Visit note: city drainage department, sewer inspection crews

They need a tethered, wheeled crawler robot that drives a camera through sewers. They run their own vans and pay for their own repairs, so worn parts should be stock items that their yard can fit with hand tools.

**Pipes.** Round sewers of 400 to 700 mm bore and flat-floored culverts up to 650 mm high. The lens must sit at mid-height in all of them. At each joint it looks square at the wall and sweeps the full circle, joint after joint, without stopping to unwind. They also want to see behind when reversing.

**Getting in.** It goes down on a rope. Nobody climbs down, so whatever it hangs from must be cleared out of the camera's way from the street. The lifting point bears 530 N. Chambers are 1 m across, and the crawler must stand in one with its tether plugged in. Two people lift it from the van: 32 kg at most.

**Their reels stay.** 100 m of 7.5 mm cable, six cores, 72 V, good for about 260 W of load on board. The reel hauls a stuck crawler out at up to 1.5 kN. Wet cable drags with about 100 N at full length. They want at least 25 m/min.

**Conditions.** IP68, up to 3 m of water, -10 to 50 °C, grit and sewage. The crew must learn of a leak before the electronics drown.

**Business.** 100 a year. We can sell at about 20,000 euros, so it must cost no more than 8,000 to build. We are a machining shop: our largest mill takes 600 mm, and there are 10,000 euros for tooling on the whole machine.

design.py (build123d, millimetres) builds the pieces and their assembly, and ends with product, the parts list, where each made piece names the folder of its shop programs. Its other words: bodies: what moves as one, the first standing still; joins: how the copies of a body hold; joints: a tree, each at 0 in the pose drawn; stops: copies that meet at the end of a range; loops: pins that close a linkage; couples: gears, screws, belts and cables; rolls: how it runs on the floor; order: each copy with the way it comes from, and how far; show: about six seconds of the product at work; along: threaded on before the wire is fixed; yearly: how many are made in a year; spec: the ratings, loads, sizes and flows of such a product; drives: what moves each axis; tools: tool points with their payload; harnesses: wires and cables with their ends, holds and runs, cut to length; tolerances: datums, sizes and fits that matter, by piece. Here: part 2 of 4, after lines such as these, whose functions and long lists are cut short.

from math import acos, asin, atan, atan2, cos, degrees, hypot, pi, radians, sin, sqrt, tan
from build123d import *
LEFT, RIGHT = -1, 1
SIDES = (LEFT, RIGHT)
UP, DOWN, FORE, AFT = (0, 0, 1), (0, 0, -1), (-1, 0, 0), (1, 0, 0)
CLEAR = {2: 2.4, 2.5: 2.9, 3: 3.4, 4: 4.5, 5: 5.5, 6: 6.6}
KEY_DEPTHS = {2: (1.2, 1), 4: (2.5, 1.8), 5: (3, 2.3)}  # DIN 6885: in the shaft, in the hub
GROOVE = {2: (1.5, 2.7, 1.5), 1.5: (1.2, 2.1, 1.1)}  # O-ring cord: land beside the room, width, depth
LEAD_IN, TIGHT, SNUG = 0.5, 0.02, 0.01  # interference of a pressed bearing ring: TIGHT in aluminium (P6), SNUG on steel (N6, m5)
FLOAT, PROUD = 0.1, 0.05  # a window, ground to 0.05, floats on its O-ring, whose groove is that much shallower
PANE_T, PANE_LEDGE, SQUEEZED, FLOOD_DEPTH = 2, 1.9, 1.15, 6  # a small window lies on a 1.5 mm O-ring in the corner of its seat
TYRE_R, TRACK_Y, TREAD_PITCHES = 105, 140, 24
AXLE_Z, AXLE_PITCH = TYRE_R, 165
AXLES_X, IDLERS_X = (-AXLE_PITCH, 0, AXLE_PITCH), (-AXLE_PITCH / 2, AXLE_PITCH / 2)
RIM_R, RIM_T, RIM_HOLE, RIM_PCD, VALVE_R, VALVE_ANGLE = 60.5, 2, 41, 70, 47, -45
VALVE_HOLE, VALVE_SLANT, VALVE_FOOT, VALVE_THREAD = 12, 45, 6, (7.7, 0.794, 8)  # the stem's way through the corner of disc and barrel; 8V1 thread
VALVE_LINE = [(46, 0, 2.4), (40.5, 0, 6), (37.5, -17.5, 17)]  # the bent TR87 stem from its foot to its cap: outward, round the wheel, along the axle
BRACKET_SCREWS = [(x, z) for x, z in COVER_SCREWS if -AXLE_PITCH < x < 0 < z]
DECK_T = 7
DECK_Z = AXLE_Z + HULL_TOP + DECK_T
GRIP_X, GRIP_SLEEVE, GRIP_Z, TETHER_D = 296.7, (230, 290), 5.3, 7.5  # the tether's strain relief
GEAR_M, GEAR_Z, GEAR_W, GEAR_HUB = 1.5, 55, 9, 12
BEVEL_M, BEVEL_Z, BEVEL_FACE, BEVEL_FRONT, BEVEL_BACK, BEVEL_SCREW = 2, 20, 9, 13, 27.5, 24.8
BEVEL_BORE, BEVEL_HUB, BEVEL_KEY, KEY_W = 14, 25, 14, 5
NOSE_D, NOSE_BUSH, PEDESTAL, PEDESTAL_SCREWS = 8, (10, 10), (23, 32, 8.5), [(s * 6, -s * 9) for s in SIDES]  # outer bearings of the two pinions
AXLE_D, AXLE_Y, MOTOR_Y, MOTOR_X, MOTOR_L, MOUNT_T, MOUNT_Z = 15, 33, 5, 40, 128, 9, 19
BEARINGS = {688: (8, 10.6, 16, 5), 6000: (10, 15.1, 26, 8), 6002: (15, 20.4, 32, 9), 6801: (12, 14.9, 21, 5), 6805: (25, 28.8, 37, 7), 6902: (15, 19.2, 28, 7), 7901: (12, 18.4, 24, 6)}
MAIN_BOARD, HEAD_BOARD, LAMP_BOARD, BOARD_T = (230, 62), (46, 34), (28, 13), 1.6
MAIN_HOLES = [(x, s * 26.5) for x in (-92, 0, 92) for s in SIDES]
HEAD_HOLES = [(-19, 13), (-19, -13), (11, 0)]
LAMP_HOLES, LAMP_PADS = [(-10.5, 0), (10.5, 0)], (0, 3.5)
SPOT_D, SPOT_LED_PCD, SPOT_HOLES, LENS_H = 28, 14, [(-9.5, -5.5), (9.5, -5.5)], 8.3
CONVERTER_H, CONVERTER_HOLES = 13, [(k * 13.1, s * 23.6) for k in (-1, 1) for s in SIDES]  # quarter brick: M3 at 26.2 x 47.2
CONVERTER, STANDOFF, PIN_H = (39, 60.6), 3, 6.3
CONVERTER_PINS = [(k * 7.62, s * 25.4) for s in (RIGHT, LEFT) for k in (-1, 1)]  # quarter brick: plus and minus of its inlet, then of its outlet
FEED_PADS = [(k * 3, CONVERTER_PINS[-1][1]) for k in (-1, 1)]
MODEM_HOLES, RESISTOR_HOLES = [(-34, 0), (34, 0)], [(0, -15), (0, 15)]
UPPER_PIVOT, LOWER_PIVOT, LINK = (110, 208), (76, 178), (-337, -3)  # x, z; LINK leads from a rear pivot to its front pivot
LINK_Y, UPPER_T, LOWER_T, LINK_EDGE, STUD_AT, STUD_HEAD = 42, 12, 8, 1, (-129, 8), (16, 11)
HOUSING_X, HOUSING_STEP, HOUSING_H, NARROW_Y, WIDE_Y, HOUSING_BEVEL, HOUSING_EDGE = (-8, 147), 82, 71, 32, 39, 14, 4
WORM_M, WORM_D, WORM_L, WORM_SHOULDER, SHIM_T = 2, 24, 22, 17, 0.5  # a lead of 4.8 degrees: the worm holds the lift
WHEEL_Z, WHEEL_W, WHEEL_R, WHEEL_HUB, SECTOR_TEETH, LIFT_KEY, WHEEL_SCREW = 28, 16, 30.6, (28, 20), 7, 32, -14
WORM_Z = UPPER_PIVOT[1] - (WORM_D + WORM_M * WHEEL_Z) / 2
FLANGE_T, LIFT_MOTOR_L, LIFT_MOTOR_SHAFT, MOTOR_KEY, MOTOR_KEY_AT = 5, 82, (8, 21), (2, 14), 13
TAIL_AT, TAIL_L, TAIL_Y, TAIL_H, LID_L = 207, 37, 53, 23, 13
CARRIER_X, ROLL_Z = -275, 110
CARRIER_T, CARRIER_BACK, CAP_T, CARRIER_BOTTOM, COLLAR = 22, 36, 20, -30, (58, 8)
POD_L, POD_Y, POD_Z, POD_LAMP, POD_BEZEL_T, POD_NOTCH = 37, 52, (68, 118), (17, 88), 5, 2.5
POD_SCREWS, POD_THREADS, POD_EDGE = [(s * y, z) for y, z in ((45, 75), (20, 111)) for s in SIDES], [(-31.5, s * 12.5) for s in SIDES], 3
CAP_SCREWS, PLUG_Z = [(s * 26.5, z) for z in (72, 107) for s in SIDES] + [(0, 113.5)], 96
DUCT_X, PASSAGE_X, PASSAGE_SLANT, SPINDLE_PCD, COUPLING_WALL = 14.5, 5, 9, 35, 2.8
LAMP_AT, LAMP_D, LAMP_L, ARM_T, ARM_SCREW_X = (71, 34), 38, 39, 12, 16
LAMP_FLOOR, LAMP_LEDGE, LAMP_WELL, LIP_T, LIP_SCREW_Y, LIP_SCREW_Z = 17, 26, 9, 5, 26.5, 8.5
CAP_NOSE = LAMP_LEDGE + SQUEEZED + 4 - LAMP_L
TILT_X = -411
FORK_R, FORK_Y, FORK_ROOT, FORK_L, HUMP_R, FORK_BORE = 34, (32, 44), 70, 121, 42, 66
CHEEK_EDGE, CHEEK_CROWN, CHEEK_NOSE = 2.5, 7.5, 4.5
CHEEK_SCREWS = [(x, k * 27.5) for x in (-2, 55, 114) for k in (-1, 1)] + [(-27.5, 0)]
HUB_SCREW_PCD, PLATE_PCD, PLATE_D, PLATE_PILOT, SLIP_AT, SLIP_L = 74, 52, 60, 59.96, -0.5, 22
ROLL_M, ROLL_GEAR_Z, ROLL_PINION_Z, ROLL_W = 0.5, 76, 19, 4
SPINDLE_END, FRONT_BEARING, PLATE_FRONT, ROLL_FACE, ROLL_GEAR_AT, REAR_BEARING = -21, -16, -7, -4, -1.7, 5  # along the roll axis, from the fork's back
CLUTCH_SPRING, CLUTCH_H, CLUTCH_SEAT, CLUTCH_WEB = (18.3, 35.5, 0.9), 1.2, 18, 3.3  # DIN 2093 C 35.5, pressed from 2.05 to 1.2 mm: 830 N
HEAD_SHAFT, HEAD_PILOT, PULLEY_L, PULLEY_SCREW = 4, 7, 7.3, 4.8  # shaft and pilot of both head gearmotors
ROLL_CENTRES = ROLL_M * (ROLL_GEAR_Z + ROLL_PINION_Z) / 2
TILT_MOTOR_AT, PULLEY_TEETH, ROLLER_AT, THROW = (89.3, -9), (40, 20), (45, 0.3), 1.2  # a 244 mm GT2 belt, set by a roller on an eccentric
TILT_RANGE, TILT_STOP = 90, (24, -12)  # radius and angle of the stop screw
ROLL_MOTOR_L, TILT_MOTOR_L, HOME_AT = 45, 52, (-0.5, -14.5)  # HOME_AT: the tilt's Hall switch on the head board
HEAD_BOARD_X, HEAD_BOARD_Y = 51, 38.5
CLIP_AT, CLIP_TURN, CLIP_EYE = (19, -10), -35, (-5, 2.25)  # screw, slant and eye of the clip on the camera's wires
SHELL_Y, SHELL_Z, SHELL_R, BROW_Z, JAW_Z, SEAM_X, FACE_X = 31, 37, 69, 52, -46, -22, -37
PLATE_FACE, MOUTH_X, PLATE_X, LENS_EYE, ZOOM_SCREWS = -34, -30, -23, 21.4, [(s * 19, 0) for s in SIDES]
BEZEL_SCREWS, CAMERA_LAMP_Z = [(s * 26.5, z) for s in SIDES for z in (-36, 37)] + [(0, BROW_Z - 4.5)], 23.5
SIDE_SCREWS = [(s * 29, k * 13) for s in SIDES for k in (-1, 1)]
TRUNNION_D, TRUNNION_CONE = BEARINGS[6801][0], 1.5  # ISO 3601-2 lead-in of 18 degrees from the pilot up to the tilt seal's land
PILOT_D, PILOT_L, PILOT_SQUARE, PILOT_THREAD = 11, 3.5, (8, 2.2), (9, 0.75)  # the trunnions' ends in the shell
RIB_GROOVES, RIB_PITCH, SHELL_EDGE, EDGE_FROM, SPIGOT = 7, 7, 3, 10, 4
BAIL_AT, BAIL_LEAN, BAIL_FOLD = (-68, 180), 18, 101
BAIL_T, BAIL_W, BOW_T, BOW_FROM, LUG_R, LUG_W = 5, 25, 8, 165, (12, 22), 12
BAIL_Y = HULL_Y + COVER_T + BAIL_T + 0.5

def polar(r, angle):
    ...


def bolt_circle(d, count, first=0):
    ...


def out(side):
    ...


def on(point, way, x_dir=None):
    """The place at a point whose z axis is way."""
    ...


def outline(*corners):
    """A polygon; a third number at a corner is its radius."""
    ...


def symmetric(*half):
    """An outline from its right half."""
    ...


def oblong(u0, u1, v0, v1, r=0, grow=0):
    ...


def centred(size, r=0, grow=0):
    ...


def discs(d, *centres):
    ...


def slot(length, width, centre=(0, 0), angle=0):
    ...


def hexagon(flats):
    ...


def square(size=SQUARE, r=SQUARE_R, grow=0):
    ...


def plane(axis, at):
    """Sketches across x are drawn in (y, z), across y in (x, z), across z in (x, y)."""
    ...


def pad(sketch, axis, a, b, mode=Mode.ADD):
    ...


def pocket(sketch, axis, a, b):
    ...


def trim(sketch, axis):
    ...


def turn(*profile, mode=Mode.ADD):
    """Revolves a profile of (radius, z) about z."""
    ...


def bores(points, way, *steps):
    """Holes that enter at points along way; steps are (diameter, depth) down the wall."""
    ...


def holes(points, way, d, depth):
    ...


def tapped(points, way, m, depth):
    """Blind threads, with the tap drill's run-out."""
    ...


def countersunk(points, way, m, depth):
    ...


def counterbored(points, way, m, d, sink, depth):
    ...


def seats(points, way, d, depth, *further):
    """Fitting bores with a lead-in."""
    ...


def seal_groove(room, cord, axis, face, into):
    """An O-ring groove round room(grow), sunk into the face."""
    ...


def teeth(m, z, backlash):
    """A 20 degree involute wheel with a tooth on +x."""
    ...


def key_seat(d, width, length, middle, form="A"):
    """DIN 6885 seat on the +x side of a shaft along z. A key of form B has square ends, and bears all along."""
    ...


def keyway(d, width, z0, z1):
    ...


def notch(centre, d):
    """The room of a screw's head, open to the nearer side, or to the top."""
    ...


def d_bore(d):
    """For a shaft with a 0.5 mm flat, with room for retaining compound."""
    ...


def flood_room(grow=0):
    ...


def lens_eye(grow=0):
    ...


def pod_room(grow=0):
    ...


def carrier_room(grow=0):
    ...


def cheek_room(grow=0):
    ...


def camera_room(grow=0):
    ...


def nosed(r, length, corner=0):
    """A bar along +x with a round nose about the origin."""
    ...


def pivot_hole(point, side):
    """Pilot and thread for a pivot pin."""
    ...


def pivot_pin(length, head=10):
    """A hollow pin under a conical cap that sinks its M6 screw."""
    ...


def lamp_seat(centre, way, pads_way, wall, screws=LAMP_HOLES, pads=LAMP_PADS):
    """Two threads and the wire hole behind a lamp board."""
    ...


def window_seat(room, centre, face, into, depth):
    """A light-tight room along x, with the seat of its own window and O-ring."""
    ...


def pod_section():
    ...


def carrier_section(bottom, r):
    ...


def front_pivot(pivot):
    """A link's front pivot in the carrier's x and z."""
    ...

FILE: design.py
def passage(side):
    """Mouth and direction of the slanted wire way to a side lamp."""
    along, across = polar(1, PASSAGE_SLANT)
    return Vector(PASSAGE_X, side * NARROW_Y, LAMP_AT[1]), Vector(across, -side * along, 0)


def make_carrier(drilled=True):
    px, pz = front_pivot(LOWER_PIVOT)
    with BuildPart() as p:
        pad(pod_section(), "x", -POD_L, 0)
        chamfer(p.edges().group_by(Axis.X)[-1], POD_EDGE)
        run_outs = (POD_Y, 80), (37, 108.4)  # the chamfer ends where its cutter meets the carrier's flank
        pad(pod_section() & symmetric((POD_Y, 60), run_outs[0], (44, 80), (30, 101.1), run_outs[1], (37, 125)), "x", -POD_EDGE, 0)
        bores([(0, s * y, z) for y, z in run_outs for s in SIDES], FORE, (2 * POD_EDGE, 0), (0.02, POD_EDGE - 0.01))
        pad(carrier_section(CARRIER_BOTTOM, 24), "x", 0, CARRIER_BACK)
        pocket(outline((CARRIER_T, -40), (CARRIER_T, 32, 11), (CARRIER_BACK + 7, 56), (CARRIER_BACK + 7, -40)), "y", -40, 40)  # room for the hull's nose
        pad(discs(COLLAR[0]), "x", -COLLAR[1], 0)
        pad(Pos(px, pz) * outline((-9.5, 14, 3), (3, 14, 8), (15, 1, 8), (6, -11, 6), (-9.5, -11, 3)), "y", -NARROW_Y - 2.5, NARROW_Y + 2.5)
        pad(discs(18, (px, pz)), "y", 1 - LINK_Y, LINK_Y - 1)
        pocket(pod_room(), "x", -POD_L, 6 - POD_L)
        seal_groove(pod_room, 1.5, "x", -POD_L - PROUD, 1)
        pocket(carrier_room(), "x", 14 - POD_L, CARRIER_BACK)
        seats([(-COLLAR[1], 0, 0)], AFT, 44, COLLAR[1] + 7, (16, COLLAR[1] + 7), (16, COLLAR[1] + CARRIER_T - COUPLING_WALL))  # head coupling and the blind room of its plug
        countersunk([(CARRIER_T, *c) for c in bolt_circle(SPINDLE_PCD, 4, 45)], FORE, 4, CARRIER_T - 7)
        bores([(DUCT_X, 0, CARRIER_BOTTOM)], UP, (10, 0), (10, 10), (9, 10), (9, 105))  # wire duct, shut by an M10 x 1 fill valve
        for s in SIDES:
            pivot_hole((px, s * (LINK_Y - 1), pz), s)
            lamp_seat((6 - POD_L, s * POD_LAMP[0], POD_LAMP[1]), FORE, UP, 8)
            tapped([(ARM_SCREW_X, s * NARROW_Y, LAMP_AT[1])], out(-s), 4, 11.5)
            tapped([(0, s * LIP_SCREW_Y, LAMP_AT[1] + k * LIP_SCREW_Z) for k in (-1, 1)], AFT, 4, 12.1)
            mouth, way = passage(s)
            if drilled:
                holes([mouth - way], way, 4.5, 34)
        tapped([(-POD_L, y, z) for y, z in POD_SCREWS], AFT, 3, 8.5)
        tapped([(x, y, POD_Z[1]) for x, y in POD_THREADS], DOWN, 3, 6)  # blind, for an accessory
        tapped([(CARRIER_BACK, y, z) for y, z in CAP_SCREWS], FORE, 4, 11.5)
    return p.part


def make_carrier_cap():
    """In the carrier's y and z, from the joint face."""
    px, pz = front_pivot(UPPER_PIVOT)
    with BuildPart() as p:
        pad(carrier_section(66, 4), "x", 0, CAP_T)
        chamfer(p.edges().group_by(Axis.X)[-1], 1.5)
        seal_groove(carrier_room, 1.5, "x", 0, 1)
        for centre in CAP_SCREWS:
            pocket(notch(centre, 8.4), "x", 6, CAP_T)
        holes([(0, y, z) for y, z in CAP_SCREWS], AFT, CLEAR[4], 6)
        bores([(0, 0, PLUG_Z)], AFT, (19, 0), (19, 6), (16, 6), (16, CAP_T))  # M16 x 1.5 for the cable's socket
        for s in SIDES:
            pivot_hole((px - CARRIER_BACK, s * NARROW_Y, pz), s)
    return p.part


def make_pod_bezel():
    with BuildPart() as p:
        pad(pod_section(), "x", -POD_BEZEL_T, 0)
        chamfer(p.edges().group_by(Axis.X)[0], 1.5)
        pocket(pod_room(4.7), "x", -3 - FLOAT, 0)
        pocket(pod_room(-1), "x", -POD_BEZEL_T, 0)
        for y, z in POD_SCREWS:  # the heads lie in notches of the rim
            pocket(notch((y, z), 6.4) if z < POD_LAMP[1] else Pos(y, 0) * notch((0, z), 6.4), "x", -POD_BEZEL_T, -POD_NOTCH)
        holes([(0, y, z) for y, z in POD_SCREWS], FORE, CLEAR[3], POD_NOTCH)
    return p.part


def make_lamp_arm():
    """Its origin is the lamp's axis on the carrier's front plane; the foot lies toward -y."""
    foot, front, back = NARROW_Y - LAMP_AT[0], -2, ARM_T - 2
    with BuildPart() as p:
        pad(outline((foot - 4, -16), (-22, -16, 20), (-10, -19, 20), (19, -19, 18), (19, 19, 18), (-10, 19, 20), (-22, 16, 20), (foot - 4, 16)), "x", front, back)
        pad(outline((back, -16), (CARRIER_T, -3, 4), (CARRIER_T, 3, 4), (back, 16)), "y", foot, foot + 5)
        pocket(oblong(foot - 5, foot, -20, 20), "x", 0, back)
        pad(oblong(foot - 10.5, foot + 12, -16, 16, 5), "x", -LIP_T, 0)  # two screws in this lip keep the seal shut when the lamp is knocked
        holes([(0, LIP_SCREW_Y - LAMP_AT[0], k * LIP_SCREW_Z) for k in (-1, 1)], FORE, CLEAR[4], LIP_T)
        holes([(ARM_SCREW_X, foot, 0)], out(1), CLEAR[4], 5)
        bores([(PASSAGE_X, foot, 0)], out(1), (7.5, 0), (7.5, 0.75), (4.5, 0.75), (4.5, -foot))
        holes([(front, 0, 0)], AFT, 9, 9.5)
        seal_groove(lambda g: discs(15 + 2 * g), 1.5, "x", front, 1)
        countersunk([(back, 0, k * 14) for k in (-1, 1)], FORE, 3, ARM_T)
    return p.part


def make_lamp_body():
    r = LAMP_D / 2
    with BuildPart() as p:
        turn((0, LAMP_WELL), (7, LAMP_WELL), (7, 0), (r, 0), (r, LAMP_L), (17, LAMP_L), (17, LAMP_L - 10), (16.45, LAMP_L - 10), (16.45, LAMP_LEDGE), (14.5, LAMP_LEDGE), (14.5, LAMP_FLOOR), (0, LAMP_FLOOR))
        for z in (10.5, 17.5, 24.5):  # cooling grooves
            turn((r - 1.5, z - 1.25), (r, z - 1.25), (r, z + 1.25), (r - 1.5, z + 1.25), mode=Mode.SUBTRACT)
        lamp_seat((0, 0, LAMP_FLOOR), UP, out(1), LAMP_FLOOR - LAMP_WELL, SPOT_HOLES, (0, 0))
        tapped([(k * 14, 0, 0) for k in (-1, 1)], UP, 3, 9)
    return p.part


def make_lamp_cap():
    """M34 x 1 into the lamp body; it presses the glass onto its O-ring."""
    with BuildPart() as p:
        turn((14, CAP_NOSE), (16.5, CAP_NOSE), (17, CAP_NOSE + 0.5), (17, -2), (16.2, -2), (16.2, 0), (LAMP_D / 2, 0), (LAMP_D / 2, 4), (LAMP_D / 2 - 1, 5), (16, 5), (14, 1))
    return p.part


# ---------------------------------------------------------------- head
def make_fork():
    inner, outer = FORK_Y
    (mx, mz), (sx, sz) = TILT_MOTOR_AT, polar(*TILT_STOP)
    with BuildPart() as p:
        with BuildSketch(mode=Mode.PRIVATE) as hump:
            Circle(HUMP_R)
            Rectangle(2 * outer, 2 * FORK_R)
            fillet([v for v in hump.vertices() if abs(v.X) < inner], 11)
        pad(hump.sketch, "x", FORK_ROOT, FORK_L)
        trim(outline((FORK_ROOT - 2, FORK_R - 0.5), (FORK_ROOT + 20, HUMP_R + 1), (FORK_L, HUMP_R + 1), (FORK_L, -HUMP_R - 1), (FORK_ROOT + 20, -HUMP_R - 1), (FORK_ROOT - 2, 0.5 - FORK_R)), "y")
        pad(nosed(FORK_R, FORK_L), "y", -outer, outer)
        pocket(oblong(-60, FORK_ROOT, -inner, inner, 5.5), "z", -50, 50)
        seats([(FORK_L, 0, 0)], FORE, FORK_BORE, FORK_L - FORK_ROOT - 3)  # motor room
        pocket(discs(20.5, (0, ROLL_CENTRES - 1.5)), "x", FORK_ROOT + 1.5, FORK_ROOT + 3)  # room for the roll motor's tail
        tapped([(FORK_L, *c) for c in bolt_circle(HUB_SCREW_PCD, 4, 45)], FORE, 3, 7)
        for s in SIDES:
            pocket(cheek_room(), "y", s * 40, s * outer)
            seal_groove(cheek_room, 1.5, "y", s * outer, -s)
            seats([(0, s * 40, 0)], out(-s), 21 - TIGHT, 5, (18, 5), (18, 5.2), (14.5, 5.2), (14.5, 7.2), (12.2, 7.2), (12.2, 8))  # bearing and O-ring
            tapped([(x, s * outer, z) for x, z in CHEEK_SCREWS], out(-s), 3, 7.5)
        posts = [(HEAD_BOARD_X + x, -y) for x, y in HEAD_HOLES]
        pocket(oblong(23, 110, -19, 19, 6.5) - discs(5, *posts), "y", 35, 40)  # room of the head board
        pocket(discs(6, *posts), "y", HEAD_BOARD_Y, 40)
        tapped([(x, HEAD_BOARD_Y, z) for x, z in posts], out(-1), 2, 4.2)
        tapped([(CLIP_AT[0], 40, CLIP_AT[1])], out(-1), 2, 5)
        pocket(oblong(78, 110, -19, 19, 6.5), "y", 15, 40)
        bores([(mx, 0, mz)], out(-1), (16.5, 0), (16.5, 37), (HEAD_PILOT, 37), (HEAD_PILOT, 40))  # seat of the tilt motor
        countersunk([(mx + k * 6, -40, mz) for k in (-1, 1)], out(1), 2, 3)
        tapped([(ROLLER_AT[0] + THROW, -40, ROLLER_AT[1])], out(1), 2, 4.2)
        bores([(sx, -40, sz)], out(1), (6.5, 0), (6.5, 0.8), (4, 0.8), (4, 8))  # the stop screw and its O-ring
    return p.part


def make_cheek_cover():
    with BuildPart() as p:
        with BuildSketch(plane("x", -FORK_R)):
            with BuildLine():
                Polyline((FORK_R, CHEEK_EDGE), (FORK_R, 0), (-FORK_R, 0), (-FORK_R, CHEEK_EDGE))
                ThreePointArc((-FORK_R, CHEEK_EDGE), (0, CHEEK_CROWN), (FORK_R, CHEEK_EDGE))
            make_face()
        extrude(amount=FORK_R + FORK_L)
        trim(nosed(FORK_R, FORK_L), "z")
        top, rim = CHEEK_CROWN + 1, FORK_R + 1
        bevel = outline((rim, top), (rim, top - CHEEK_NOSE - 2), (rim - CHEEK_NOSE - 2, top))
        revolve(Plane.YZ * bevel, Axis.Z, 180, mode=Mode.SUBTRACT)  # a chamfer round the nose
        pocket(cheek_room(-1), "z", 0, 4.3)  # room of the pulleys' flanges
        counterbored([(x, y, CHEEK_CROWN) for x, y in CHEEK_SCREWS], DOWN, 3, 6.5, CHEEK_CROWN - 1.5, CHEEK_CROWN)
    return p.part


def plate_screws():
    return bolt_circle(PLATE_PCD, 6)[1:]


def make_roll_hub():
    """Along z from the fork's back; the black ring between head and collar."""
    spigot, seat, pilot, face, floor = FORK_BORE / 2 - 0.03, (37 - TIGHT) / 2, PLATE_D / 2, ROLL_FACE + 2, ROLL_GEAR_AT + ROLL_W + 0.3
    with BuildPart() as p:
        turn((pilot + 0.4, -6), (spigot - 0.6, -6), (spigot, -5), (spigot, -2.9), (31.85, -2.9), (31.85, -0.8), (spigot, -0.8), (spigot, 0), (41, 0), (41, 6), (40.5, 6.5), (21.5, 6.5), (21.5, 16),
             (19, 16), (seat, 15.5), (seat, REAR_BEARING), (16.5, REAR_BEARING), (16.5, 4.8), (13.75, 4.8), (13.75, 3.2), (12.7, 3.2), (12.7, floor),
             (20.5, floor), (20.5, face), (pilot, face), (pilot, -5.6))
        pocket(discs(12, (ROLL_CENTRES, 0)), "z", face, floor)  # room of the roll pinion
        pocket(oblong(ROLL_CENTRES, 40, -7, 7), "z", -6, ROLL_FACE + 0.1)  # room of the roll motor
        countersunk([(*c, 6.5) for c in bolt_circle(HUB_SCREW_PCD, 4, 45)], DOWN, 3, 6.5)
        tapped([(*c, face) for c in plate_screws()], UP, 3, 5.8)
    return p.part


def make_roll_spindle():
    """From its front: M14 x 1 for the nut, the front bearing, the gear, the clutch's face, the rear bearing, the seal's land and the flange."""
    step, face, seat = ROLL_GEAR_AT - CLUTCH_H, ROLL_GEAR_AT + CLUTCH_WEB, CLUTCH_SEAT / 2 - 0.02
    with BuildPart() as p:
        turn((5.7, SPINDLE_END), (6.4, SPINDLE_END), (7, SPINDLE_END + 0.6), (7, FRONT_BEARING - 0.5), (6.35, FRONT_BEARING - 0.5), (6.35, FRONT_BEARING + 1),
             (7.2, FRONT_BEARING + 1), (7.5, FRONT_BEARING + 1.4), (7.5, step), (seat, step), (seat, face), (12.1, face), (12.5, face + 1),
             (12.5, 12), (13.6, 12), (14, 12.7), (14, 17), (21.97, 17), (21.97, 21.5), (21.5, 22), (6.25, 22), (6.25, SLIP_AT), (5, SLIP_AT), (5, SPINDLE_END + 0.7))
        seal_groove(lambda g: discs(17 + 2 * g), 1.5, "z", 22, -1)
        holes([(*c, 17) for c in bolt_circle(SPINDLE_PCD, 4, 45)], UP, 4, 5)
    return p.part


def make_roll_gear():
    """A disc spring presses it on the spindle's shoulder. Greased, it slips at 1.8 N m: above the drive's peak, and below what the gearhead bears."""
    with BuildPart() as p:
        pad(teeth(ROLL_M, ROLL_GEAR_Z, 0.04), "z", 0, ROLL_W)
        bores([(0, 0, ROLL_W)], DOWN, (26, 0), (26, ROLL_W - CLUTCH_WEB), (CLUTCH_SEAT, ROLL_W - CLUTCH_WEB), (CLUTCH_SEAT, ROLL_W))
    return p.part


def make_clutch_collar():
    """The nut draws it against the spindle's step, which sets the spring's height."""
    length = ROLL_GEAR_AT - CLUTCH_H - FRONT_BEARING - BEARINGS[6902][3] - SHIM_T
    with BuildPart() as p:
        turn((7.55, 0), (11, 0), (11, -2), (9.5, -3.5), (9.5, -length), (7.55, -length))
    return p.part


def make_roll_pinion():
    with BuildPart() as p:
        pad(teeth(ROLL_M, ROLL_PINION_Z, 0.04), "z", 0, ROLL_W)
        pocket(d_bore(HEAD_SHAFT), "z", 0, ROLL_W)
    return p.part


def make_roll_motor_plate():
    """It is centred in the hub, and carries the roll motor and the front bearing."""
    back, r = ROLL_FACE + 2, PLATE_PILOT / 2
    with BuildPart() as p:
        turn((0, FRONT_BEARING), (21, FRONT_BEARING), (21, PLATE_FRONT), (r, PLATE_FRONT), (r, back - 0.4), (r - 0.4, back), (18.5, back), (18.5, ROLL_FACE - 0.5), (0, ROLL_FACE - 0.5))
        seats([(0, 0, FRONT_BEARING)], UP, 28 - TIGHT, 7, (24, 7), (24, 12))
        pocket(slot(32.6, 16.6, (ROLL_CENTRES + 8, 0)), "z", FRONT_BEARING, ROLL_FACE)
        holes([(ROLL_CENTRES, 0, ROLL_FACE)], UP, HEAD_PILOT, 2)
        countersunk([(ROLL_CENTRES, k * 6, back) for k in (-1, 1)], DOWN, 2, 2)
        countersunk([(*c, PLATE_FRONT) for c in plate_screws()], UP, 3, back - PLATE_FRONT)
    return p.part


def brow_section():
    with BuildSketch() as s:
        with BuildLine():
            for k, z in ((-1, JAW_Z), (1, BROW_Z)):
                ThreePointArc((-SHELL_Y, z - 5 * k), (0, z), (SHELL_Y, z - 5 * k))
                Line((k * SHELL_Y, JAW_Z + 5), (k * SHELL_Y, BROW_Z - 5))
        make_face()
        fillet(s.vertices(), 5)
    return s.sketch


def make_camera_shell():
    half = [(SEAM_X, BROW_Z + 1), (-7, BROW_Z + 1), (2, SHELL_Z, 8.5), (SHELL_R + 5, SHELL_Z)]
    with BuildPart() as p:
        pad(oblong(EDGE_FROM, SHELL_R + 1, -SHELL_Z, SHELL_Z) & Rot(0, 0, 180) * discs(2 * SHELL_R), "y", -SHELL_Y, SHELL_Y)
        chamfer([e for e in p.edges().filter_by(Axis.Y, reverse=True) if e.center().X > EDGE_FROM + 1], SHELL_EDGE)
        pad(brow_section(), "x", SEAM_X, EDGE_FROM)
        trim(outline(*half, *[(c[0], -c[1], *c[2:]) for c in reversed(half)]), "y")
        for s in SIDES:  # the chamfers run out behind the brow
            bores([(EDGE_FROM, s * SHELL_Y, k * SHELL_Z) for k in (-1, 1)], out(-s), (2 * SHELL_EDGE, 0), (0.02, SHELL_EDGE - 0.01))
        pad(camera_room(SPIGOT), "x", MOUTH_X, SEAM_X)
        for k in (-1, 1):
            for n in range(RIB_GROOVES):
                pocket(slot(73, 3.6, (40, (n - (RIB_GROOVES - 1) / 2) * RIB_PITCH)), "z", k * (SHELL_Z - 3), k * BROW_Z)
        pocket(camera_room(), "x", MOUTH_X, PLATE_X + 7)
        pocket(oblong(-18, 18, -31, 31, 8.5) + oblong(-21.5, 21.5, 9, 31, 8.5) + oblong(-21.5, 21.5, -31, -9, 8.5), "x", PLATE_X, 48)
        seal_groove(camera_room, 1.5, "x", MOUTH_X, 1)
        tapped([(SEAM_X, y, z) for y, z in BEZEL_SCREWS], AFT, 3, 9)
        tapped([(SEAM_X, y, z) for y, z in SIDE_SCREWS], AFT, 2, 5)
        holes([(HEAD_BOARD_X + HOME_AT[0], SHELL_Y, -HOME_AT[1])], out(-1), 6.1, 3.5)  # the home magnet lies under epoxy
        for s, m in ((LEFT, 4), (RIGHT, PILOT_THREAD[0])):  # threads for the drive trunnion's screw and for the hollow trunnion
            seats([(0, s * SHELL_Y, 0)], out(-s), PILOT_D, PILOT_L, (m, PILOT_L), (m, 14))
        pocket(square(*PILOT_SQUARE), "y", PILOT_L - SHELL_Y, 7 - SHELL_Y)
        with BuildSketch(mode=Mode.PRIVATE) as track:  # the stop screw runs in it, and guards the wires if the camera is turned by hand
            SlotArc(Edge.make_three_point_arc(*[polar(TILT_STOP[0], TILT_STOP[1] + k * (TILT_RANGE + 2)) for k in (-1, 0, 1)]), 4.6)
        pocket(track.sketch, "y", -SHELL_Y, 4 - SHELL_Y)
    return p.part


def make_camera_bezel():
    with BuildPart() as p:
        pad(brow_section(), "x", FACE_X, SEAM_X)
        chamfer(p.edges().group_by(Axis.X)[0], 2.5)
        pocket(camera_room(SPIGOT + 0.1), "x", PLATE_FACE, SEAM_X)
        bores([(FACE_X, 0, 0)], AFT, (LENS_EYE + 4, 0), (LENS_EYE, 2), (LENS_EYE, 3))  # openings of the lens and the lamps
        for k in (-1, 1):
            pocket(Pos(0, k * CAMERA_LAMP_Z) * flood_room(), "x", FACE_X, PLATE_FACE)
        for m, head, centres in ((3, 6.4, BEZEL_SCREWS), (2, 4.4, SIDE_SCREWS)):
            for centre in centres:
                pocket(notch(centre, head), "x", FACE_X, SEAM_X - 4)
            holes([(SEAM_X, y, z) for y, z in centres], FORE, CLEAR[m], 4)
    return p.part


def make_camera_plate():
    """A black bulkhead: the lens and each lamp have a room and a window of their own."""
    with BuildPart() as p:
        pad(camera_room(SPIGOT), "x", PLATE_FACE, MOUTH_X)
        pad(camera_room(-0.1), "x", MOUTH_X, PLATE_X)
        window_seat(lens_eye, (0, 0), PLATE_FACE, 1, PLATE_X - PLATE_FACE)
        for k in (-1, 1):
            window_seat(flood_room, (0, k * CAMERA_LAMP_Z), PLATE_FACE, 1, FLOOD_DEPTH)
            lamp_seat((PLATE_FACE + FLOOD_DEPTH, 0, k * CAMERA_LAMP_Z), FORE, (0, 0, k), PLATE_X - PLATE_FACE - FLOOD_DEPTH)
        tapped([(PLATE_X, y, z) for y, z in ZOOM_SCREWS], FORE, 2, 4.7)
    return p.part


def trunnion_pilot():
    """The pilot, with the O-ring in its groove, passes freely through bearing and tilt seal. The cone behind it, its edges rounded by tumbling, opens the seal onto its land."""
    r = PILOT_D / 2
    return [(r - 0.3, -PILOT_L), (r, 0.5 - PILOT_L), (r, -2.5), (r - 0.8, -2.5), (r - 0.8, -1.1), (r, -1.1), (r, 0), (TRUNNION_D / 2, TRUNNION_CONE)]


def make_drive_trunnion():
    """Along z from the shell's side."""
    r, pilot = TRUNNION_D / 2, trunnion_pilot()
    with BuildPart() as p:
        turn((2.25, -6.8), (pilot[0][0], -6.8), *pilot, (r, 16), (r - 0.5, 16.5), (3.75, 16.5), (3.75, 7.5), (2.25, 7.5))
        pocket(discs(14) - square(*PILOT_SQUARE, -0.03), "z", -7, -PILOT_L)
        pocket(oblong(5.5, 7, -4, 4), "z", 9, 17)  # flat for the pulley
    return p.part


def make_hollow_trunnion():
    r, crest = TRUNNION_D / 2, PILOT_THREAD[0] / 2
    with BuildPart() as p:
        turn((3, -12), (crest - 0.5, -12), (crest, -11.5), (crest, -5), (crest - 0.5, -5), (crest - 0.5, -PILOT_L), *trunnion_pilot(), (r, 9.1), (7.3, 9.1), (7.3, 11), (4.5, 11), (3, 9.5))
        for k in (-1, 1):
            pocket(oblong(k * 6.5, k * 8, -5, 5), "z", 9.1, 11)  # spanner flats
    return p.part


def make_belt_eccentric():
    seat = (8 + SNUG / 2) / 2  # k5
    with BuildPart() as p:
        turn((0, 0), (5, 0), (5, 1.5), (seat, 1.5), (seat, 6.2), (3.7, 6.5), (0, 6.5))
        countersunk([(THROW, 0, 6.5)], DOWN, 2, 6.5)
    return p.part


# ---------------------------------------------------------------- bail
def make_bail_bracket():
    """Its origin is the bail's pivot. The leg's lug swings between the horn and the heel."""
    def beside(angle, r, offset):
        (x, y), (u, v) = polar(r, angle), polar(offset, angle + 90)
        return x + u, y + v

    raised, folded, lug = 90 + BAIL_LEAN, 90 + BAIL_LEAN - BAIL_FOLD, LUG_W / 2
    with BuildPart() as p:
        pad(outline((-64, -49, 4), (35, -49, 4), (35, -34, 4), (13, -33, 10), (13, -13, 6), beside(folded, 17, -lug), beside(folded, 8, -lug),
                    beside(raised, 8, lug), beside(raised, LUG_R[1], lug), (-21, 19, 2), (-22, -9, 8), (-47, -34, 8), (-64, -34, 4)) + discs(22), "z", -BAIL_T / 2, BAIL_T / 2)
        holes([(0, 0, -BAIL_T / 2)], UP, 10, BAIL_T)
        for k in (-1, 1):  # sunk from both faces, so that one piece serves left and right
            countersunk([(x - BAIL_AT[0], z + AXLE_Z - BAIL_AT[1], k * BAIL_T / 2) for x, z in BRACKET_SCREWS], (0, 0, -k), 4, BAIL_T)
    return p.part


def make_bail_leg():
    w, gap = BAIL_W / 2, BOW_T / 2 + 0.1
    with BuildPart() as p:
        pad(discs(BAIL_W) + outline((w, 0), (w, BOW_FROM + 4), (gap, BOW_FROM + 4), (gap, BOW_FROM), (-gap, BOW_FROM), (-gap, 213), (-w, 213, 2), (-w, 0)), "z", -BAIL_T / 2, BAIL_T / 2)
        holes([(0, 0, -BAIL_T / 2)], UP, 12, BAIL_T)
    return p.part


def make_bail_lug():
    with BuildPart() as p:
        pad(oblong(-LUG_W / 2, LUG_W / 2, *LUG_R, 0.5), "z", -BAIL_T / 2, BAIL_T / 2)
    return p.part


def make_bail_bow():
    y, bar, knee = BAIL_Y + BAIL_T, 11, 288 - BOW_FROM
    with BuildPart() as p:
        pad(symmetric((y, 0), (y, knee, 25), (0, knee + y, 22)), "z", -BOW_T / 2, BOW_T / 2)
        pocket(symmetric((y - bar, 0), (y - bar, knee - 4.5, 14), (0, knee + y - bar - 4.5, 11)), "z", -BOW_T / 2, BOW_T / 2)
    return p.part


def make_bail_pin():
    """Its shoulder is bolted tight to the bracket; the leg turns on it."""
    with BuildPart() as p:
        add(pivot_pin(2 * BAIL_T + 0.6, 9))
        pad(discs(11.9) - discs(8), "z", -BAIL_T - 1, 0)
    return p.part


# ---------------------------------------------------------------- boards
def board(shape, mounting, d):
    with BuildPart() as p:
        pad(shape, "z", 0, BOARD_T)
        holes([(x, y, 0) for x, y in mounting], UP, d, BOARD_T)
    return p.part


def make_main_board():
    return board(centred(MAIN_BOARD), MAIN_HOLES, 3.2)


def make_inlet_board(drilled=True):
    """It is soldered onto the converter's pins."""
    return board(centred(CONVERTER) - discs(1.8, *CONVERTER_PINS) - discs(2.1, *FEED_PADS) if drilled else centred(CONVERTER), CONVERTER_HOLES, 3.2)


def make_head_board():
    return board(centred(HEAD_BOARD), HEAD_HOLES, 2.2)


def make_lamp_board():
    return board(centred((40, LAMP_BOARD[1])) & discs(LAMP_BOARD[0]), LAMP_HOLES, 2.2)


def make_spot_board():
    return board(discs(SPOT_D), SPOT_HOLES, 2.2)


# ---------------------------------------------------------------- bought parts
def make_screw(standard, d, length):
    """ISO 4762 cap, ISO 10642 countersunk, ISO 7380 button, ISO 7045 cross-recessed pan or ISO 4026 set screw."""
    r, tip = d / 2, [(0, -length), (0.38 * d, -length), (d / 2, 0.12 * d - length)]
    cap = {2: 3.8, 2.5: 4.5, 3: 5.5, 4: 7, 5: 8.5, 6: 10, 8: 13}[d] / 2
    head, top, key = {4762: ([(r, 0), (cap, 0), (cap, 0.9 * d), (0.9 * cap, d)], d, 0.78 * d),
                      10642: ([(r, -0.62 * d), (1.12 * d, 0)], 0, 0.62 * d),
                      7380: ([(r, 0), (0.95 * d, 0), (0.95 * d, 0.1 * d), (0.72 * d, 0.38 * d), (0.4 * d, 0.55 * d)], 0.55 * d, 0.62 * d),
                      7045: ([(r, 0), (0.95 * d, 0), (0.95 * d, 0.33 * d), (0.57 * d, 0.74 * d)], 0.74 * d, d),
                      4026: ([(r, 0)], 0, 0.5 * d)}[standard]
    with BuildPart() as p:
        turn(*tip, *head, (0, top))
        pocket(centred((key, key / 5)) + centred((key / 5, key)) if standard == 7045 else hexagon(key), "z", top - 0.42 * d, top)
    return p.part


def make_ring(bore, outside, width):
    with BuildPart() as p:
        pad(discs(outside) - discs(bore), "z", 0, width)
    return p.part


def make_inner_ring(size):
    bore, middle, _, width = BEARINGS[size]
    return make_ring(bore, middle, width)


def make_outer_ring(size):
    _, middle, outside, width = BEARINGS[size]
    return make_ring(middle + 0.1, outside, width)


def make_angular_ring(size, inner):
    """The rings of an angular contact bearing part along the slant through the balls, which takes the thrust."""
    bore, middle, outside, width = BEARINGS[size]
    seat, race = (bore / 2, middle / 2) if inner else (outside / 2, middle / 2 + 0.02)
    return make_turned((seat, 0), (race + 0.8, 0), (race + 0.8, width / 2 - 0.8), (race - 0.8, width / 2 + 0.8), (race - 0.8, width), (seat, width))


def make_lip_seal(bore, outside, width):
    r, big = bore / 2, outside / 2
    with BuildPart() as p:
        turn((r + 0.8, 0), (big, 0), (big, width), (big - 1, width), (big - 1, 1.2), (r + 1.6, 1.2), (r + 1, width - 0.5), (r, width - 0.5), (r, width - 1.3))
    return p.part


def make_two_way_seal(bore, outside, width):
    r, big, web = bore / 2, outside / 2, width / 2 - 0.6
    half = [(big, 0), (big - 1, 0), (big - 1, web), (r + 1.6, web), (r + 1, 0.5), (r, 0.5), (r, 1.3)]
    return make_turned(*half, (r + 0.8, width / 2), *[(u, width - v) for u, v in reversed(half)])


def make_o_ring(bore, cord):
    with BuildPart() as p:
        Torus((bore + cord) / 2, cord / 2)
    return p.part


def cord_round(room, offset, cord, z):
    path = Pos(0, 0, z) * room(offset).face().outer_wire()
    with BuildPart() as p:
        sweep(Plane(path @ 0, x_dir=UP, z_dir=path % 0) * discs(cord), path)
    return p.part


def make_cord_seal(room, cord):
    """An O-ring as it lies in the groove round a room; the joint face is z = 0, the groove below it."""
    land, width, depth = GROOVE[cord]
    return cord_round(room, land + width / 2, cord, cord / 2 - depth)


def make_pane(shape, thickness):
    with BuildPart() as p:
        pad(shape, "z", 0, thickness)
    return p.part


def make_key(width, length, form="A"):
    with BuildPart() as p:
        pad(slot(length, width, angle=90) if form == "A" else centred((width, length)), "x", -KEY_DEPTHS[width][0], width - KEY_DEPTHS[width][0])
    return p.part


def make_turned(*profile):
    with BuildPart() as p:
        turn(*profile)
    return p.part


def make_bush(length):
    return make_turned((5.02, -0.9), (9, -0.9), (9, 0), (6, 0), (6, length), (5.02, length))


def make_tyre():
    """2.50-4 with diamond blocks."""
    crown, crown_r = TYRE_R - 3.5, 32
    with BuildPart() as p:
        with BuildSketch(Plane.XZ):
            with BuildLine():
                x, z = polar(crown_r, 58)
                TangentArc((crown, 0), (crown - crown_r + x, z), tangent=(0, 1))
                ThreePointArc((crown - crown_r + x, z), (73, 28.5), (RIM_R + 0.3, 22))
                Polyline((RIM_R + 0.3, 22), (55.5, 21.4), (52.4, 19.7), (51.1, 16.5), (50.8, 12), (55, 12))
                ThreePointArc((55, 12), (72, 24.5), (85, 24))
                ThreePointArc((85, 24), (94.5, 13.5), (crown - 3.5, 0))
                mirror(about=Plane.XZ)
            make_face()
        revolve(axis=Axis.Z)
        for k in (-1, 1):  # a fine rib round each sidewall
            turn((75.3, k * 28), (76.7, k * 28), (76.4, k * 29.5), (75.6, k * 29.5))
        diamond = symmetric((0, -9), (10.5, 0), (0.8, 8.3), (0.8, 1))
        arrow = symmetric((0, -9), (10, 0), (10, 3))
        blocks = []
        for row, lean in enumerate((-45, -22, 0, 22, 45)):
            x, z = polar(crown_r, lean)
            shape = diamond if abs(lean) < 30 else Rot(0, 0, 0 if lean > 0 else 180) * arrow
            block = on((crown - crown_r + x, 0, z), (x, 0, z), out(1)) * Pos(0, 0, -2.2) * make_pane(shape, 4.8 if lean else 6)
            block &= Rot(0, 0, 180) * Pos(0, 0, -40) * Solid.make_cylinder(TYRE_R, 80)
            blocks += [Rot(0, 0, 360 * (k + row / 2) / TREAD_PITCHES) * block for k in range(TREAD_PITCHES)]
        add(blocks)
    return p.part


def make_inner_tube():
    def section(inset):
        half = [(50.6 + inset, 10.5 - inset), (55.5 + inset / 2, 11.6 - inset), (68, 24.8 - inset, 16 - inset), (89, 24 - inset, 16 - inset), (97.8 - inset, 7, 20 - inset)]
        return half + [(c[0], -c[1], *c[2:]) for c in reversed(half)]

    with BuildPart() as p:
        turn(*section(0))
        foot = Rot(0, 0, VALVE_ANGLE) * on(VALVE_LINE[0], Vector(VALVE_LINE[0]) - VALVE_LINE[1])
        add(foot * make_pane(discs(9), VALVE_FOOT + 4))
        add(foot * make_pane(discs(3), VALVE_FOOT + 4), mode=Mode.SUBTRACT)
        turn(*section(1.2), mode=Mode.SUBTRACT)
    return p.part


def valve_tip():
    return on(VALVE_LINE[2], Vector(VALVE_LINE[2]) - VALVE_LINE[1])


def make_tyre_valve():
    """Bent Schrader stem, with its thread along z."""
    d, _, length = VALVE_THREAD
    with BuildPart() as p:
        with BuildLine() as stem:
            FilletPolyline([Plane(valve_tip()).to_local_coords(Vector(c)) for c in reversed(VALVE_LINE)], radius=6)
        sweep(discs(6.5) - discs(3), stem.wire())
        pad(discs(d) - discs(3), "z", 0, length)
    return p.part


def make_valve_cap():
    d, _, length = VALVE_THREAD
    with BuildPart() as p:
        turn((d / 2, 0), (4.8, 0), (5.7, 0.6), (5.7, 9), (4.6, 10), (4.6, 13), (3.6, 14), (0, 14), (0, length), (d / 2, length))
        trim(hexagon(10), "z")
    return p.part

def make_bevel_gear():
    """Mitre gear, bored and faced to length by the supplier; its origin is the cone's apex."""
    r, m = BEVEL_M * BEVEL_Z / 2, BEVEL_M
    cone = r * sqrt(2)
    inner = 1 - BEVEL_FACE / cone
    back = lambda h, k=1: (k * (r + h / sqrt(2)), k * (r - h / sqrt(2)))
    involute = lambda a: tan(a) - a

    def flank(h):
        a = (pi * m / 2 + 0.16) / (2 * cone) - involute(radians(20)) + involute(acos(min(cone * cos(radians(20)) / (cone + h), 1)))
        return (cone + h) * sin(a), (cone + h) * cos(a) - cone

    with BuildPart() as p:
        bore, hub = BEVEL_BORE / 2, BEVEL_HUB / 2
        turn((bore, BEVEL_FRONT), (11.4, BEVEL_FRONT), (11.4, back(-3, inner)[1]), back(-3, inner), back(m, inner), back(m), back(-3), (hub, back(-3)[1]), (hub, BEVEL_BACK), (bore, BEVEL_BACK))
        half = [flank(h * m) for h in (-1.2, -0.6, 0, 0.5, 1.15)]
        ends = [Plane((k * r, 0, k * r), x_dir=out(-1), z_dir=(1, 0, 1)) * symmetric(*[(k * u, k * v) for u, v in half]) for k in (inner - 0.05, 1.05)]
        gap = Solid.make_loft([e.face().outer_wire() for e in ends], ruled=True)
        add([Rot(0, 0, 360 * (k + 0.5) / BEVEL_Z) * gap for k in range(BEVEL_Z)], mode=Mode.SUBTRACT)
        keyway(BEVEL_BORE, KEY_W, BEVEL_FRONT, BEVEL_BACK)
        holes([(hub, 0, BEVEL_SCREW)], FORE, 3, 5)
    return p.part


def make_worm():
    lead, tip, root, half = pi * WORM_M, WORM_D / 2 + WORM_M, WORM_D / 2 - 1.2 * WORM_M, WORM_L / 2
    gap = lambda r: lead / 4 + (r - WORM_D / 2) * tan(radians(20))
    with BuildPart() as p:
        turn((6, -half), (tip, -half), (tip, half), (9.5, half), (9.5, WORM_SHOULDER - SHIM_T), (6, WORM_SHOULDER - SHIM_T))
        section = Plane.XZ * outline((root, -gap(root)), (tip + 0.2, -gap(tip + 0.2)), (tip + 0.2, gap(tip + 0.2)), (root, gap(root)))
        groove = Solid.sweep(section.face(), Wire([Edge.make_helix(lead, lead, WORM_D / 2)]), is_frenet=True)
        for k in range(-3, 3):
            add(Pos(0, 0, k * lead) * groove, mode=Mode.SUBTRACT)
        keyway(12, 4, -half, WORM_SHOULDER)
    return p.part


def make_worm_wheel():
    """The throated wheel of the worm set, cut down to a sector. Each section of a tooth gap is what the worm's thread rolls out at that place."""
    r1, r2, lead, flank = WORM_D / 2, WORM_M * WHEEL_Z / 2, pi * WORM_M, tan(radians(20))
    step, (hub, hub_end) = 360 / WHEEL_Z, WHEEL_HUB

    def contact(z, v, k):
        """Radius and angle of the point that the thread's flank k touches, z off the middle and v from the worm's axis."""
        r = hypot(z, v)
        along = k * (lead / 4 + 0.07 - (r - r1) * flank) + lead * atan2(z, v) / (2 * pi)
        ahead = (v - r1) / (k * flank * v / r + lead * z / (2 * pi * r * r))
        return hypot(ahead, r1 + r2 - v), degrees((along - ahead) / r2 + atan(ahead / (r1 + r2 - v)))

    def gap_section(z):
        tip, root = (sqrt((r1 + k * WORM_M) ** 2 - z * z) for k in (1, 1.25))
        flanks = [[contact(z, tip + t * (r1 + r2 - WHEEL_R - tip), k) for t in (0, 0.5, 1)] for k in (-1, 1)]
        with BuildLine() as line:
            arcs = [ThreePointArc([polar(*point) for point in points]) for points in flanks]
            Polyline(arcs[0] @ 0, *[polar(r1 + r2 - root, points[0][1]) for points in flanks], arcs[1] @ 0)
            Line(arcs[0] @ 1, arcs[1] @ 1)
        return Pos(0, 0, z) * line.wire()

    gap = Solid.make_loft([gap_section(k * (WHEEL_W / 4 + 0.05)) for k in range(-2, 3)])
    gaps = [(1.5 - k) * step - 90 for k in range(SECTOR_TEETH + 1)]
    with BuildPart() as p:
        pad(discs(2 * WHEEL_R) & outline((0, 0), *[polar(40, a) for a in gaps]), "z", -WHEEL_W / 2, WHEEL_W / 2)
        revolve(Plane.XZ * discs(WORM_D - 2 * WORM_M, (r1 + r2, 0)), Axis.Z, mode=Mode.SUBTRACT)
        for angle in gaps:
            add(Rot(0, 0, angle) * gap, mode=Mode.SUBTRACT)
        pad(discs(hub), "z", -hub_end, hub_end)
        seats([(0, 0, -hub_end)], UP, 17, 2 * hub_end)
        keyway(17, KEY_W, -hub_end, hub_end)
        holes([(0, -hub / 2, WHEEL_SCREW)], out(1), 4, 7)
    return p.part


def make_gearmotor(d, length, pilot, shaft, screws, m, gearbox=None, can=None):
    """The case of a gearmotor, behind its face at z = 0."""
    r, can, gearbox = d / 2, (can or d - 2) / 2, gearbox or 0.4 * length
    with BuildPart() as p:
        turn((0, -length), (can, -length), (can, -gearbox), (r, -gearbox), (r, 0), (pilot / 2 - 0.02, 0), (pilot / 2 - 0.02, 1.8),
             (shaft / 2 + 0.03, 1.8), (shaft / 2 + 0.03, -d / 2), (0, -d / 2))
        holes([(*c, 0) for c in screws], DOWN, m, 2.5 * m)
    return p.part


def make_wheel_motor_shaft():
    """Supplied to order, with a nose for the outer bearing."""
    seat, end, tip, r, nose = MOTOR_X - BEVEL_BACK, MOTOR_X - BEVEL_FRONT, MOTOR_X - 2.5, BEVEL_BORE / 2, NOSE_D / 2 - 0.03
    with BuildPart() as p:
        turn((0, -20.9), (8.5, -20.9), (8.5, seat), (r, seat), (r, end), (nose, end), (nose, tip - 0.5), (nose - 0.5, tip), (0, tip))
        key_seat(BEVEL_BORE, KEY_W, BEVEL_KEY, seat + BEVEL_KEY / 2, "B")
    return p.part


def make_lift_motor_shaft():
    d, length = LIFT_MOTOR_SHAFT
    with BuildPart() as p:
        turn((0, -15.9), (d / 2, -15.9), (d / 2, length - 0.4), (d / 2 - 0.4, length), (0, length))
        key_seat(d, *MOTOR_KEY, MOTOR_KEY_AT)
    return p.part


def make_d_shaft(d, inside, length):
    with BuildPart() as p:
        pad(discs(d), "z", 0.1 - inside, length)
        pocket(oblong(d / 2 - 0.5, d, -d, d), "z", 2, length)
    return p.part


def pulley_r(count):
    return count / pi - 0.25


def make_pulley(count, bore, flanges=()):
    """GT2 pulley, supplied to order for a 5 mm belt and with a D bore."""
    r = pulley_r(count)
    with BuildPart() as p:
        pad(discs(2 * r) - discs(1.1, *bolt_circle(2 * r - 0.4, count)), "z", 1.2, 6.6)
        for z in flanges:
            pad(discs(2 * r + 3.5), "z", z, z + 0.7)
        pad(discs(bore + 2.5), "z", 0, 1.2)
        pocket(d_bore(bore), "z", 0, 8)
    return p.part


def make_motor_pulley():
    """The shaft runs right through it, and a set screw sunk below its teeth bears on the flat."""
    with BuildPart() as p:
        add(make_pulley(PULLEY_TEETH[1], HEAD_SHAFT, (0.5, PULLEY_L - 0.7)))
        holes([(0, 0, PULLEY_SCREW)], AFT, 3, 8)
    return p.part


def make_belt():
    def loop(grow):
        big, small = (pulley_r(count) + grow for count in PULLEY_TEETH)
        wheels = [(Vector(), big), (Vector(TILT_MOTOR_AT), small), (Vector(ROLLER_AT), grow - 0.8 - BEARINGS[688][2] / 2)]  # the roller bears on its back
        with BuildSketch() as s:
            with BuildLine():
                spans = []
                for (a, ra), (b, rb) in zip(wheels, wheels[1:] + wheels[:1]):
                    normal = (b - a).normalized().rotate(Axis.Z, -degrees(acos((ra - rb) / (b - a).length)))
                    spans.append(Line(a + normal * ra, b + normal * rb))
                for before, after in zip(spans, spans[1:] + spans[:1]):
                    TangentArc(before @ 1, after @ 0, tangent=before % 1)
            make_face()
        return s.sketch

    return make_pane(loop(0.8) - loop(0), 5)


def make_spring_tube():
    """Along z from its eye, whose axis is y."""
    with BuildPart() as p:
        turn((0, 6), (4, 6), (4, 22), (7.5, 24), (7.5, 128), (6.5, 129), (3.03, 129), (3.03, 123), (6.5, 123), (6.5, 28), (0, 28))
        pad(discs(14) - discs(8.05), "y", -7.5, 7.5)
    return p.part


def make_spring_rod():
    with BuildPart() as p:
        turn((0, 6), (3, 6), (3, 150), (6.47, 150), (6.47, 155), (0, 155))
        pad(discs(14) - discs(8.05), "y", -4, 4)
    return p.part


def make_fitting(flats, height, *profile):
    """A turned fitting with a hexagon on its seat at z = 0; a profile that starts off the axis is hollow."""
    with BuildPart() as p:
        turn(*profile)
        pad(hexagon(flats) - discs(flats - 3), "z", 0, height)
    return p.part


def make_fill_valve():
    return make_fitting(11, 4, (0, -6.5), (4, -6.5), (4, 0), (4.5, 0), (4.5, 6), (5.3, 6), (5.3, 16), (4.9, 16.5), (5.3, 17), (5.3, 20), (3, 22), (2, 24.5), (0, 24.5))


def make_head_valve():
    return make_fitting(12, 3, (0, -8), (5, -8), (5, 5), (0, 5))


def make_gland():
    with BuildPart() as p:
        add(make_fitting(17, 3.5, (3.6, -7), (6, -7), (6, 0), (7.5, 0), (7.5, 15), (5.5, 18), (3.6, 18)))
        pad(hexagon(17) - discs(14), "z", 6, 14)
    return p.part


def make_carrier_socket():
    return make_fitting(20, 12, (0, -13), (8, -13), (8, 0), (9, 0), (9, 12), (6, 12), (6, 36), (0, 36))


def make_lift_plug():
    with BuildPart() as p:
        turn((0, 8), (6, 8), (6, 0), (8, 0), (8, 6), (7.3, 7), (8, 8), (8, 15), (6.5, 15), (6.5, 17), (7.5, 17), (7.5, 33), (5, 41), (0, 41))
        pocket(discs(0.9, *bolt_circle(16, 24)), "z", 0, 15)  # two knurled rings
    return p.part


def make_tether_socket():
    with BuildPart() as p:
        add(make_fitting(27, 5, (0, -14), (10, -14), (10, 0), (13, 0), (13, 5), (11, 5), (11, 19), (0, 19)))
        pocket(discs(16) - discs(1.6, (0, 0), *bolt_circle(9, 5)) - oblong(-9, -6.5, -1, 1), "z", 10, 19)
    return p.part


def make_tether_plug():
    return make_turned((0, 12), (11, 12), (11, 0), (14, 0), (14, 20), (11, 22), (11, 42), (5.5, 62), (0, 62))


def make_tow_eye():
    with BuildPart() as p:
        turn((0, -16), (5, -16), (5, 0), (12.5, 0), (12.5, 4), (7.5, 9), (0, 9))
        with Locations((0, 0, 22.5)):
            Torus(17.5, 5, rotation=(90, 0, 0))
    return p.part


def make_tether_grip():
    """A braided sleeve whose tail is tied to the tow eye. The cable bows up ahead of it, so that no pull reaches the plug, from astern or abeam."""
    with BuildPart() as p:
        Torus(8, 1.25, rotation=(90, 0, 90))
        pad(discs(2.2), "x", 8, GRIP_SLEEVE[0] + 10)
        pad(discs(TETHER_D + 2.5, (0, GRIP_Z)) - discs(TETHER_D, (0, GRIP_Z)), "x", *GRIP_SLEEVE)
    return p.part


def make_converter():
    with BuildPart() as p:
        pad(centred(CONVERTER, 2), "z", 0, CONVERTER_H)
        pad(discs(5.5, *CONVERTER_HOLES), "z", CONVERTER_H, CONVERTER_H + STANDOFF)
        pad(discs(1.5, *CONVERTER_PINS), "z", CONVERTER_H, CONVERTER_H + PIN_H)
        holes([(x, y, 0) for x, y in CONVERTER_HOLES], UP, CLEAR[3], CONVERTER_H + STANDOFF)
    return p.part


def make_brake_resistor():
    with BuildPart() as p:
        pad(centred((25, 38), 3) - discs(CLEAR[4], *RESISTOR_HOLES), "z", 0, 4)
        pad(centred((25, 21)), "z", 4, 10)
    return p.part


def make_spot_lens():
    """Three collimators under one face."""
    with BuildPart() as p:
        cone = make_turned((0, 3), (2.6, 3), (2.6, 0), (3.2, 0), (6, LENS_H - 1.3), (0, LENS_H - 1.3))
        pad(discs(SPOT_D + 0.6), "z", LENS_H - 1.3, LENS_H)
        add([Pos(c) * cone for c in bolt_circle(SPOT_LED_PCD, 3, 30)])
    return p.part


def make_lock_nut():
    """ISO 7040 M5."""
    with BuildPart() as p:
        turn((2.5, 0), (4, 0), (4.6, 0.5), (4.6, 4.2), (4, 4.7), (3.75, 4.7), (3.2, 6.2), (2.5, 6.2))
        trim(hexagon(8), "z")
    return p.part


def make_modem():
    with BuildPart() as p:
        pad(centred((82, 58), 4), "z", 0, 15)
        counterbored([(x, y, 15) for x, y in MODEM_HOLES], DOWN, 4, 12, 11, 15)
    return p.part


def make_zoom_camera():
    with BuildPart() as p:
        turn((0, 7), (8, 7), (8, 8), (10, 8), (10, 0), (12, 0), (12, -31), (0, -31))
        pad(centred((43, 20), 2), "z", -4, 0)
        pad(centred((32, 40), 2), "z", -62, -31)
        holes([(x, y, 0) for x, y in ZOOM_SCREWS], DOWN, CLEAR[2], 4)
    return p.part


def make_slip_ring():
    return make_turned((2.53, 0), (6.2, 0), (6.2, SLIP_L), (0, SLIP_L), (0, 14), (4.03, 14), (4.03, 1), (2.53, 1))


def make_slip_ring_rotor():
    return make_turned((0, -5.5), (2.5, -5.5), (2.5, 1.03), (4, 1.03), (4, 13.97), (0, 13.97))


def make_clutch_spring():
    """As fitted, 0.85 mm flatter than it is when free."""
    bore, outside, t = CLUTCH_SPRING
    return make_turned((bore / 2, 0), (outside / 2, CLUTCH_H - t), (outside / 2, CLUTCH_H), (bore / 2, t))


def make_spindle_nut():
    with BuildPart() as p:
        turn((7, 0), (9.4, 0), (10.9, 0.8), (10.9, 3.2), (9.4, 4), (7, 4))
        trim(hexagon(19), "z")
    return p.part


def make_wire_clip():
    with BuildPart() as p:
        pad(discs(2 * CLIP_EYE[1], CLIP_EYE) + oblong(CLIP_EYE[0], 2.5, 0, 0.8) - discs(2.9, CLIP_EYE), "x", -2.5, 2.5)
        holes([(0, 0, 0)], UP, CLEAR[2], 1)
    return p.part


# ---------------------------------------------------------------- where each copy lies
def up(z, turned=0):
    return Pos(0, 0, z) * Rot(0, 0, turned)


def each(frames, *offsets):
    return [frame * offset for frame in frames for offset in offsets]


def pattern(frame, points, way=UP):
    return [frame * on(point, way) for point in points]


def across(x, y, z, side):
    """On an axis across the robot, y from the middle, with z pointing out of that side and y up."""
    return on((x, side * y, z), out(side), (-side, 0, 0))


def facing(point, way, top=UP):
    """Looking along way, with y toward top."""
    return on(point, way, Vector(top).cross(Vector(way)))


FLIP = Rot(180, 0, 0)
HULL, DECK, HOUSING = up(AXLE_Z), up(DECK_Z - DECK_T), up(DECK_Z)
TAIL, WORM = Pos(TAIL_AT, 0, DECK_Z + TAIL_H / 2), Pos(UPPER_PIVOT[0], 0, WORM_Z)
CARRIER, HEAD = Pos(CARRIER_X, 0, ROLL_Z), Pos(TILT_X, 0, ROLL_Z)
TURNED = dict(zip(AXLES_X, (k * 360 / GEAR_Z for k in (0, 4, 8))))  # the wheels stand whole teeth apart
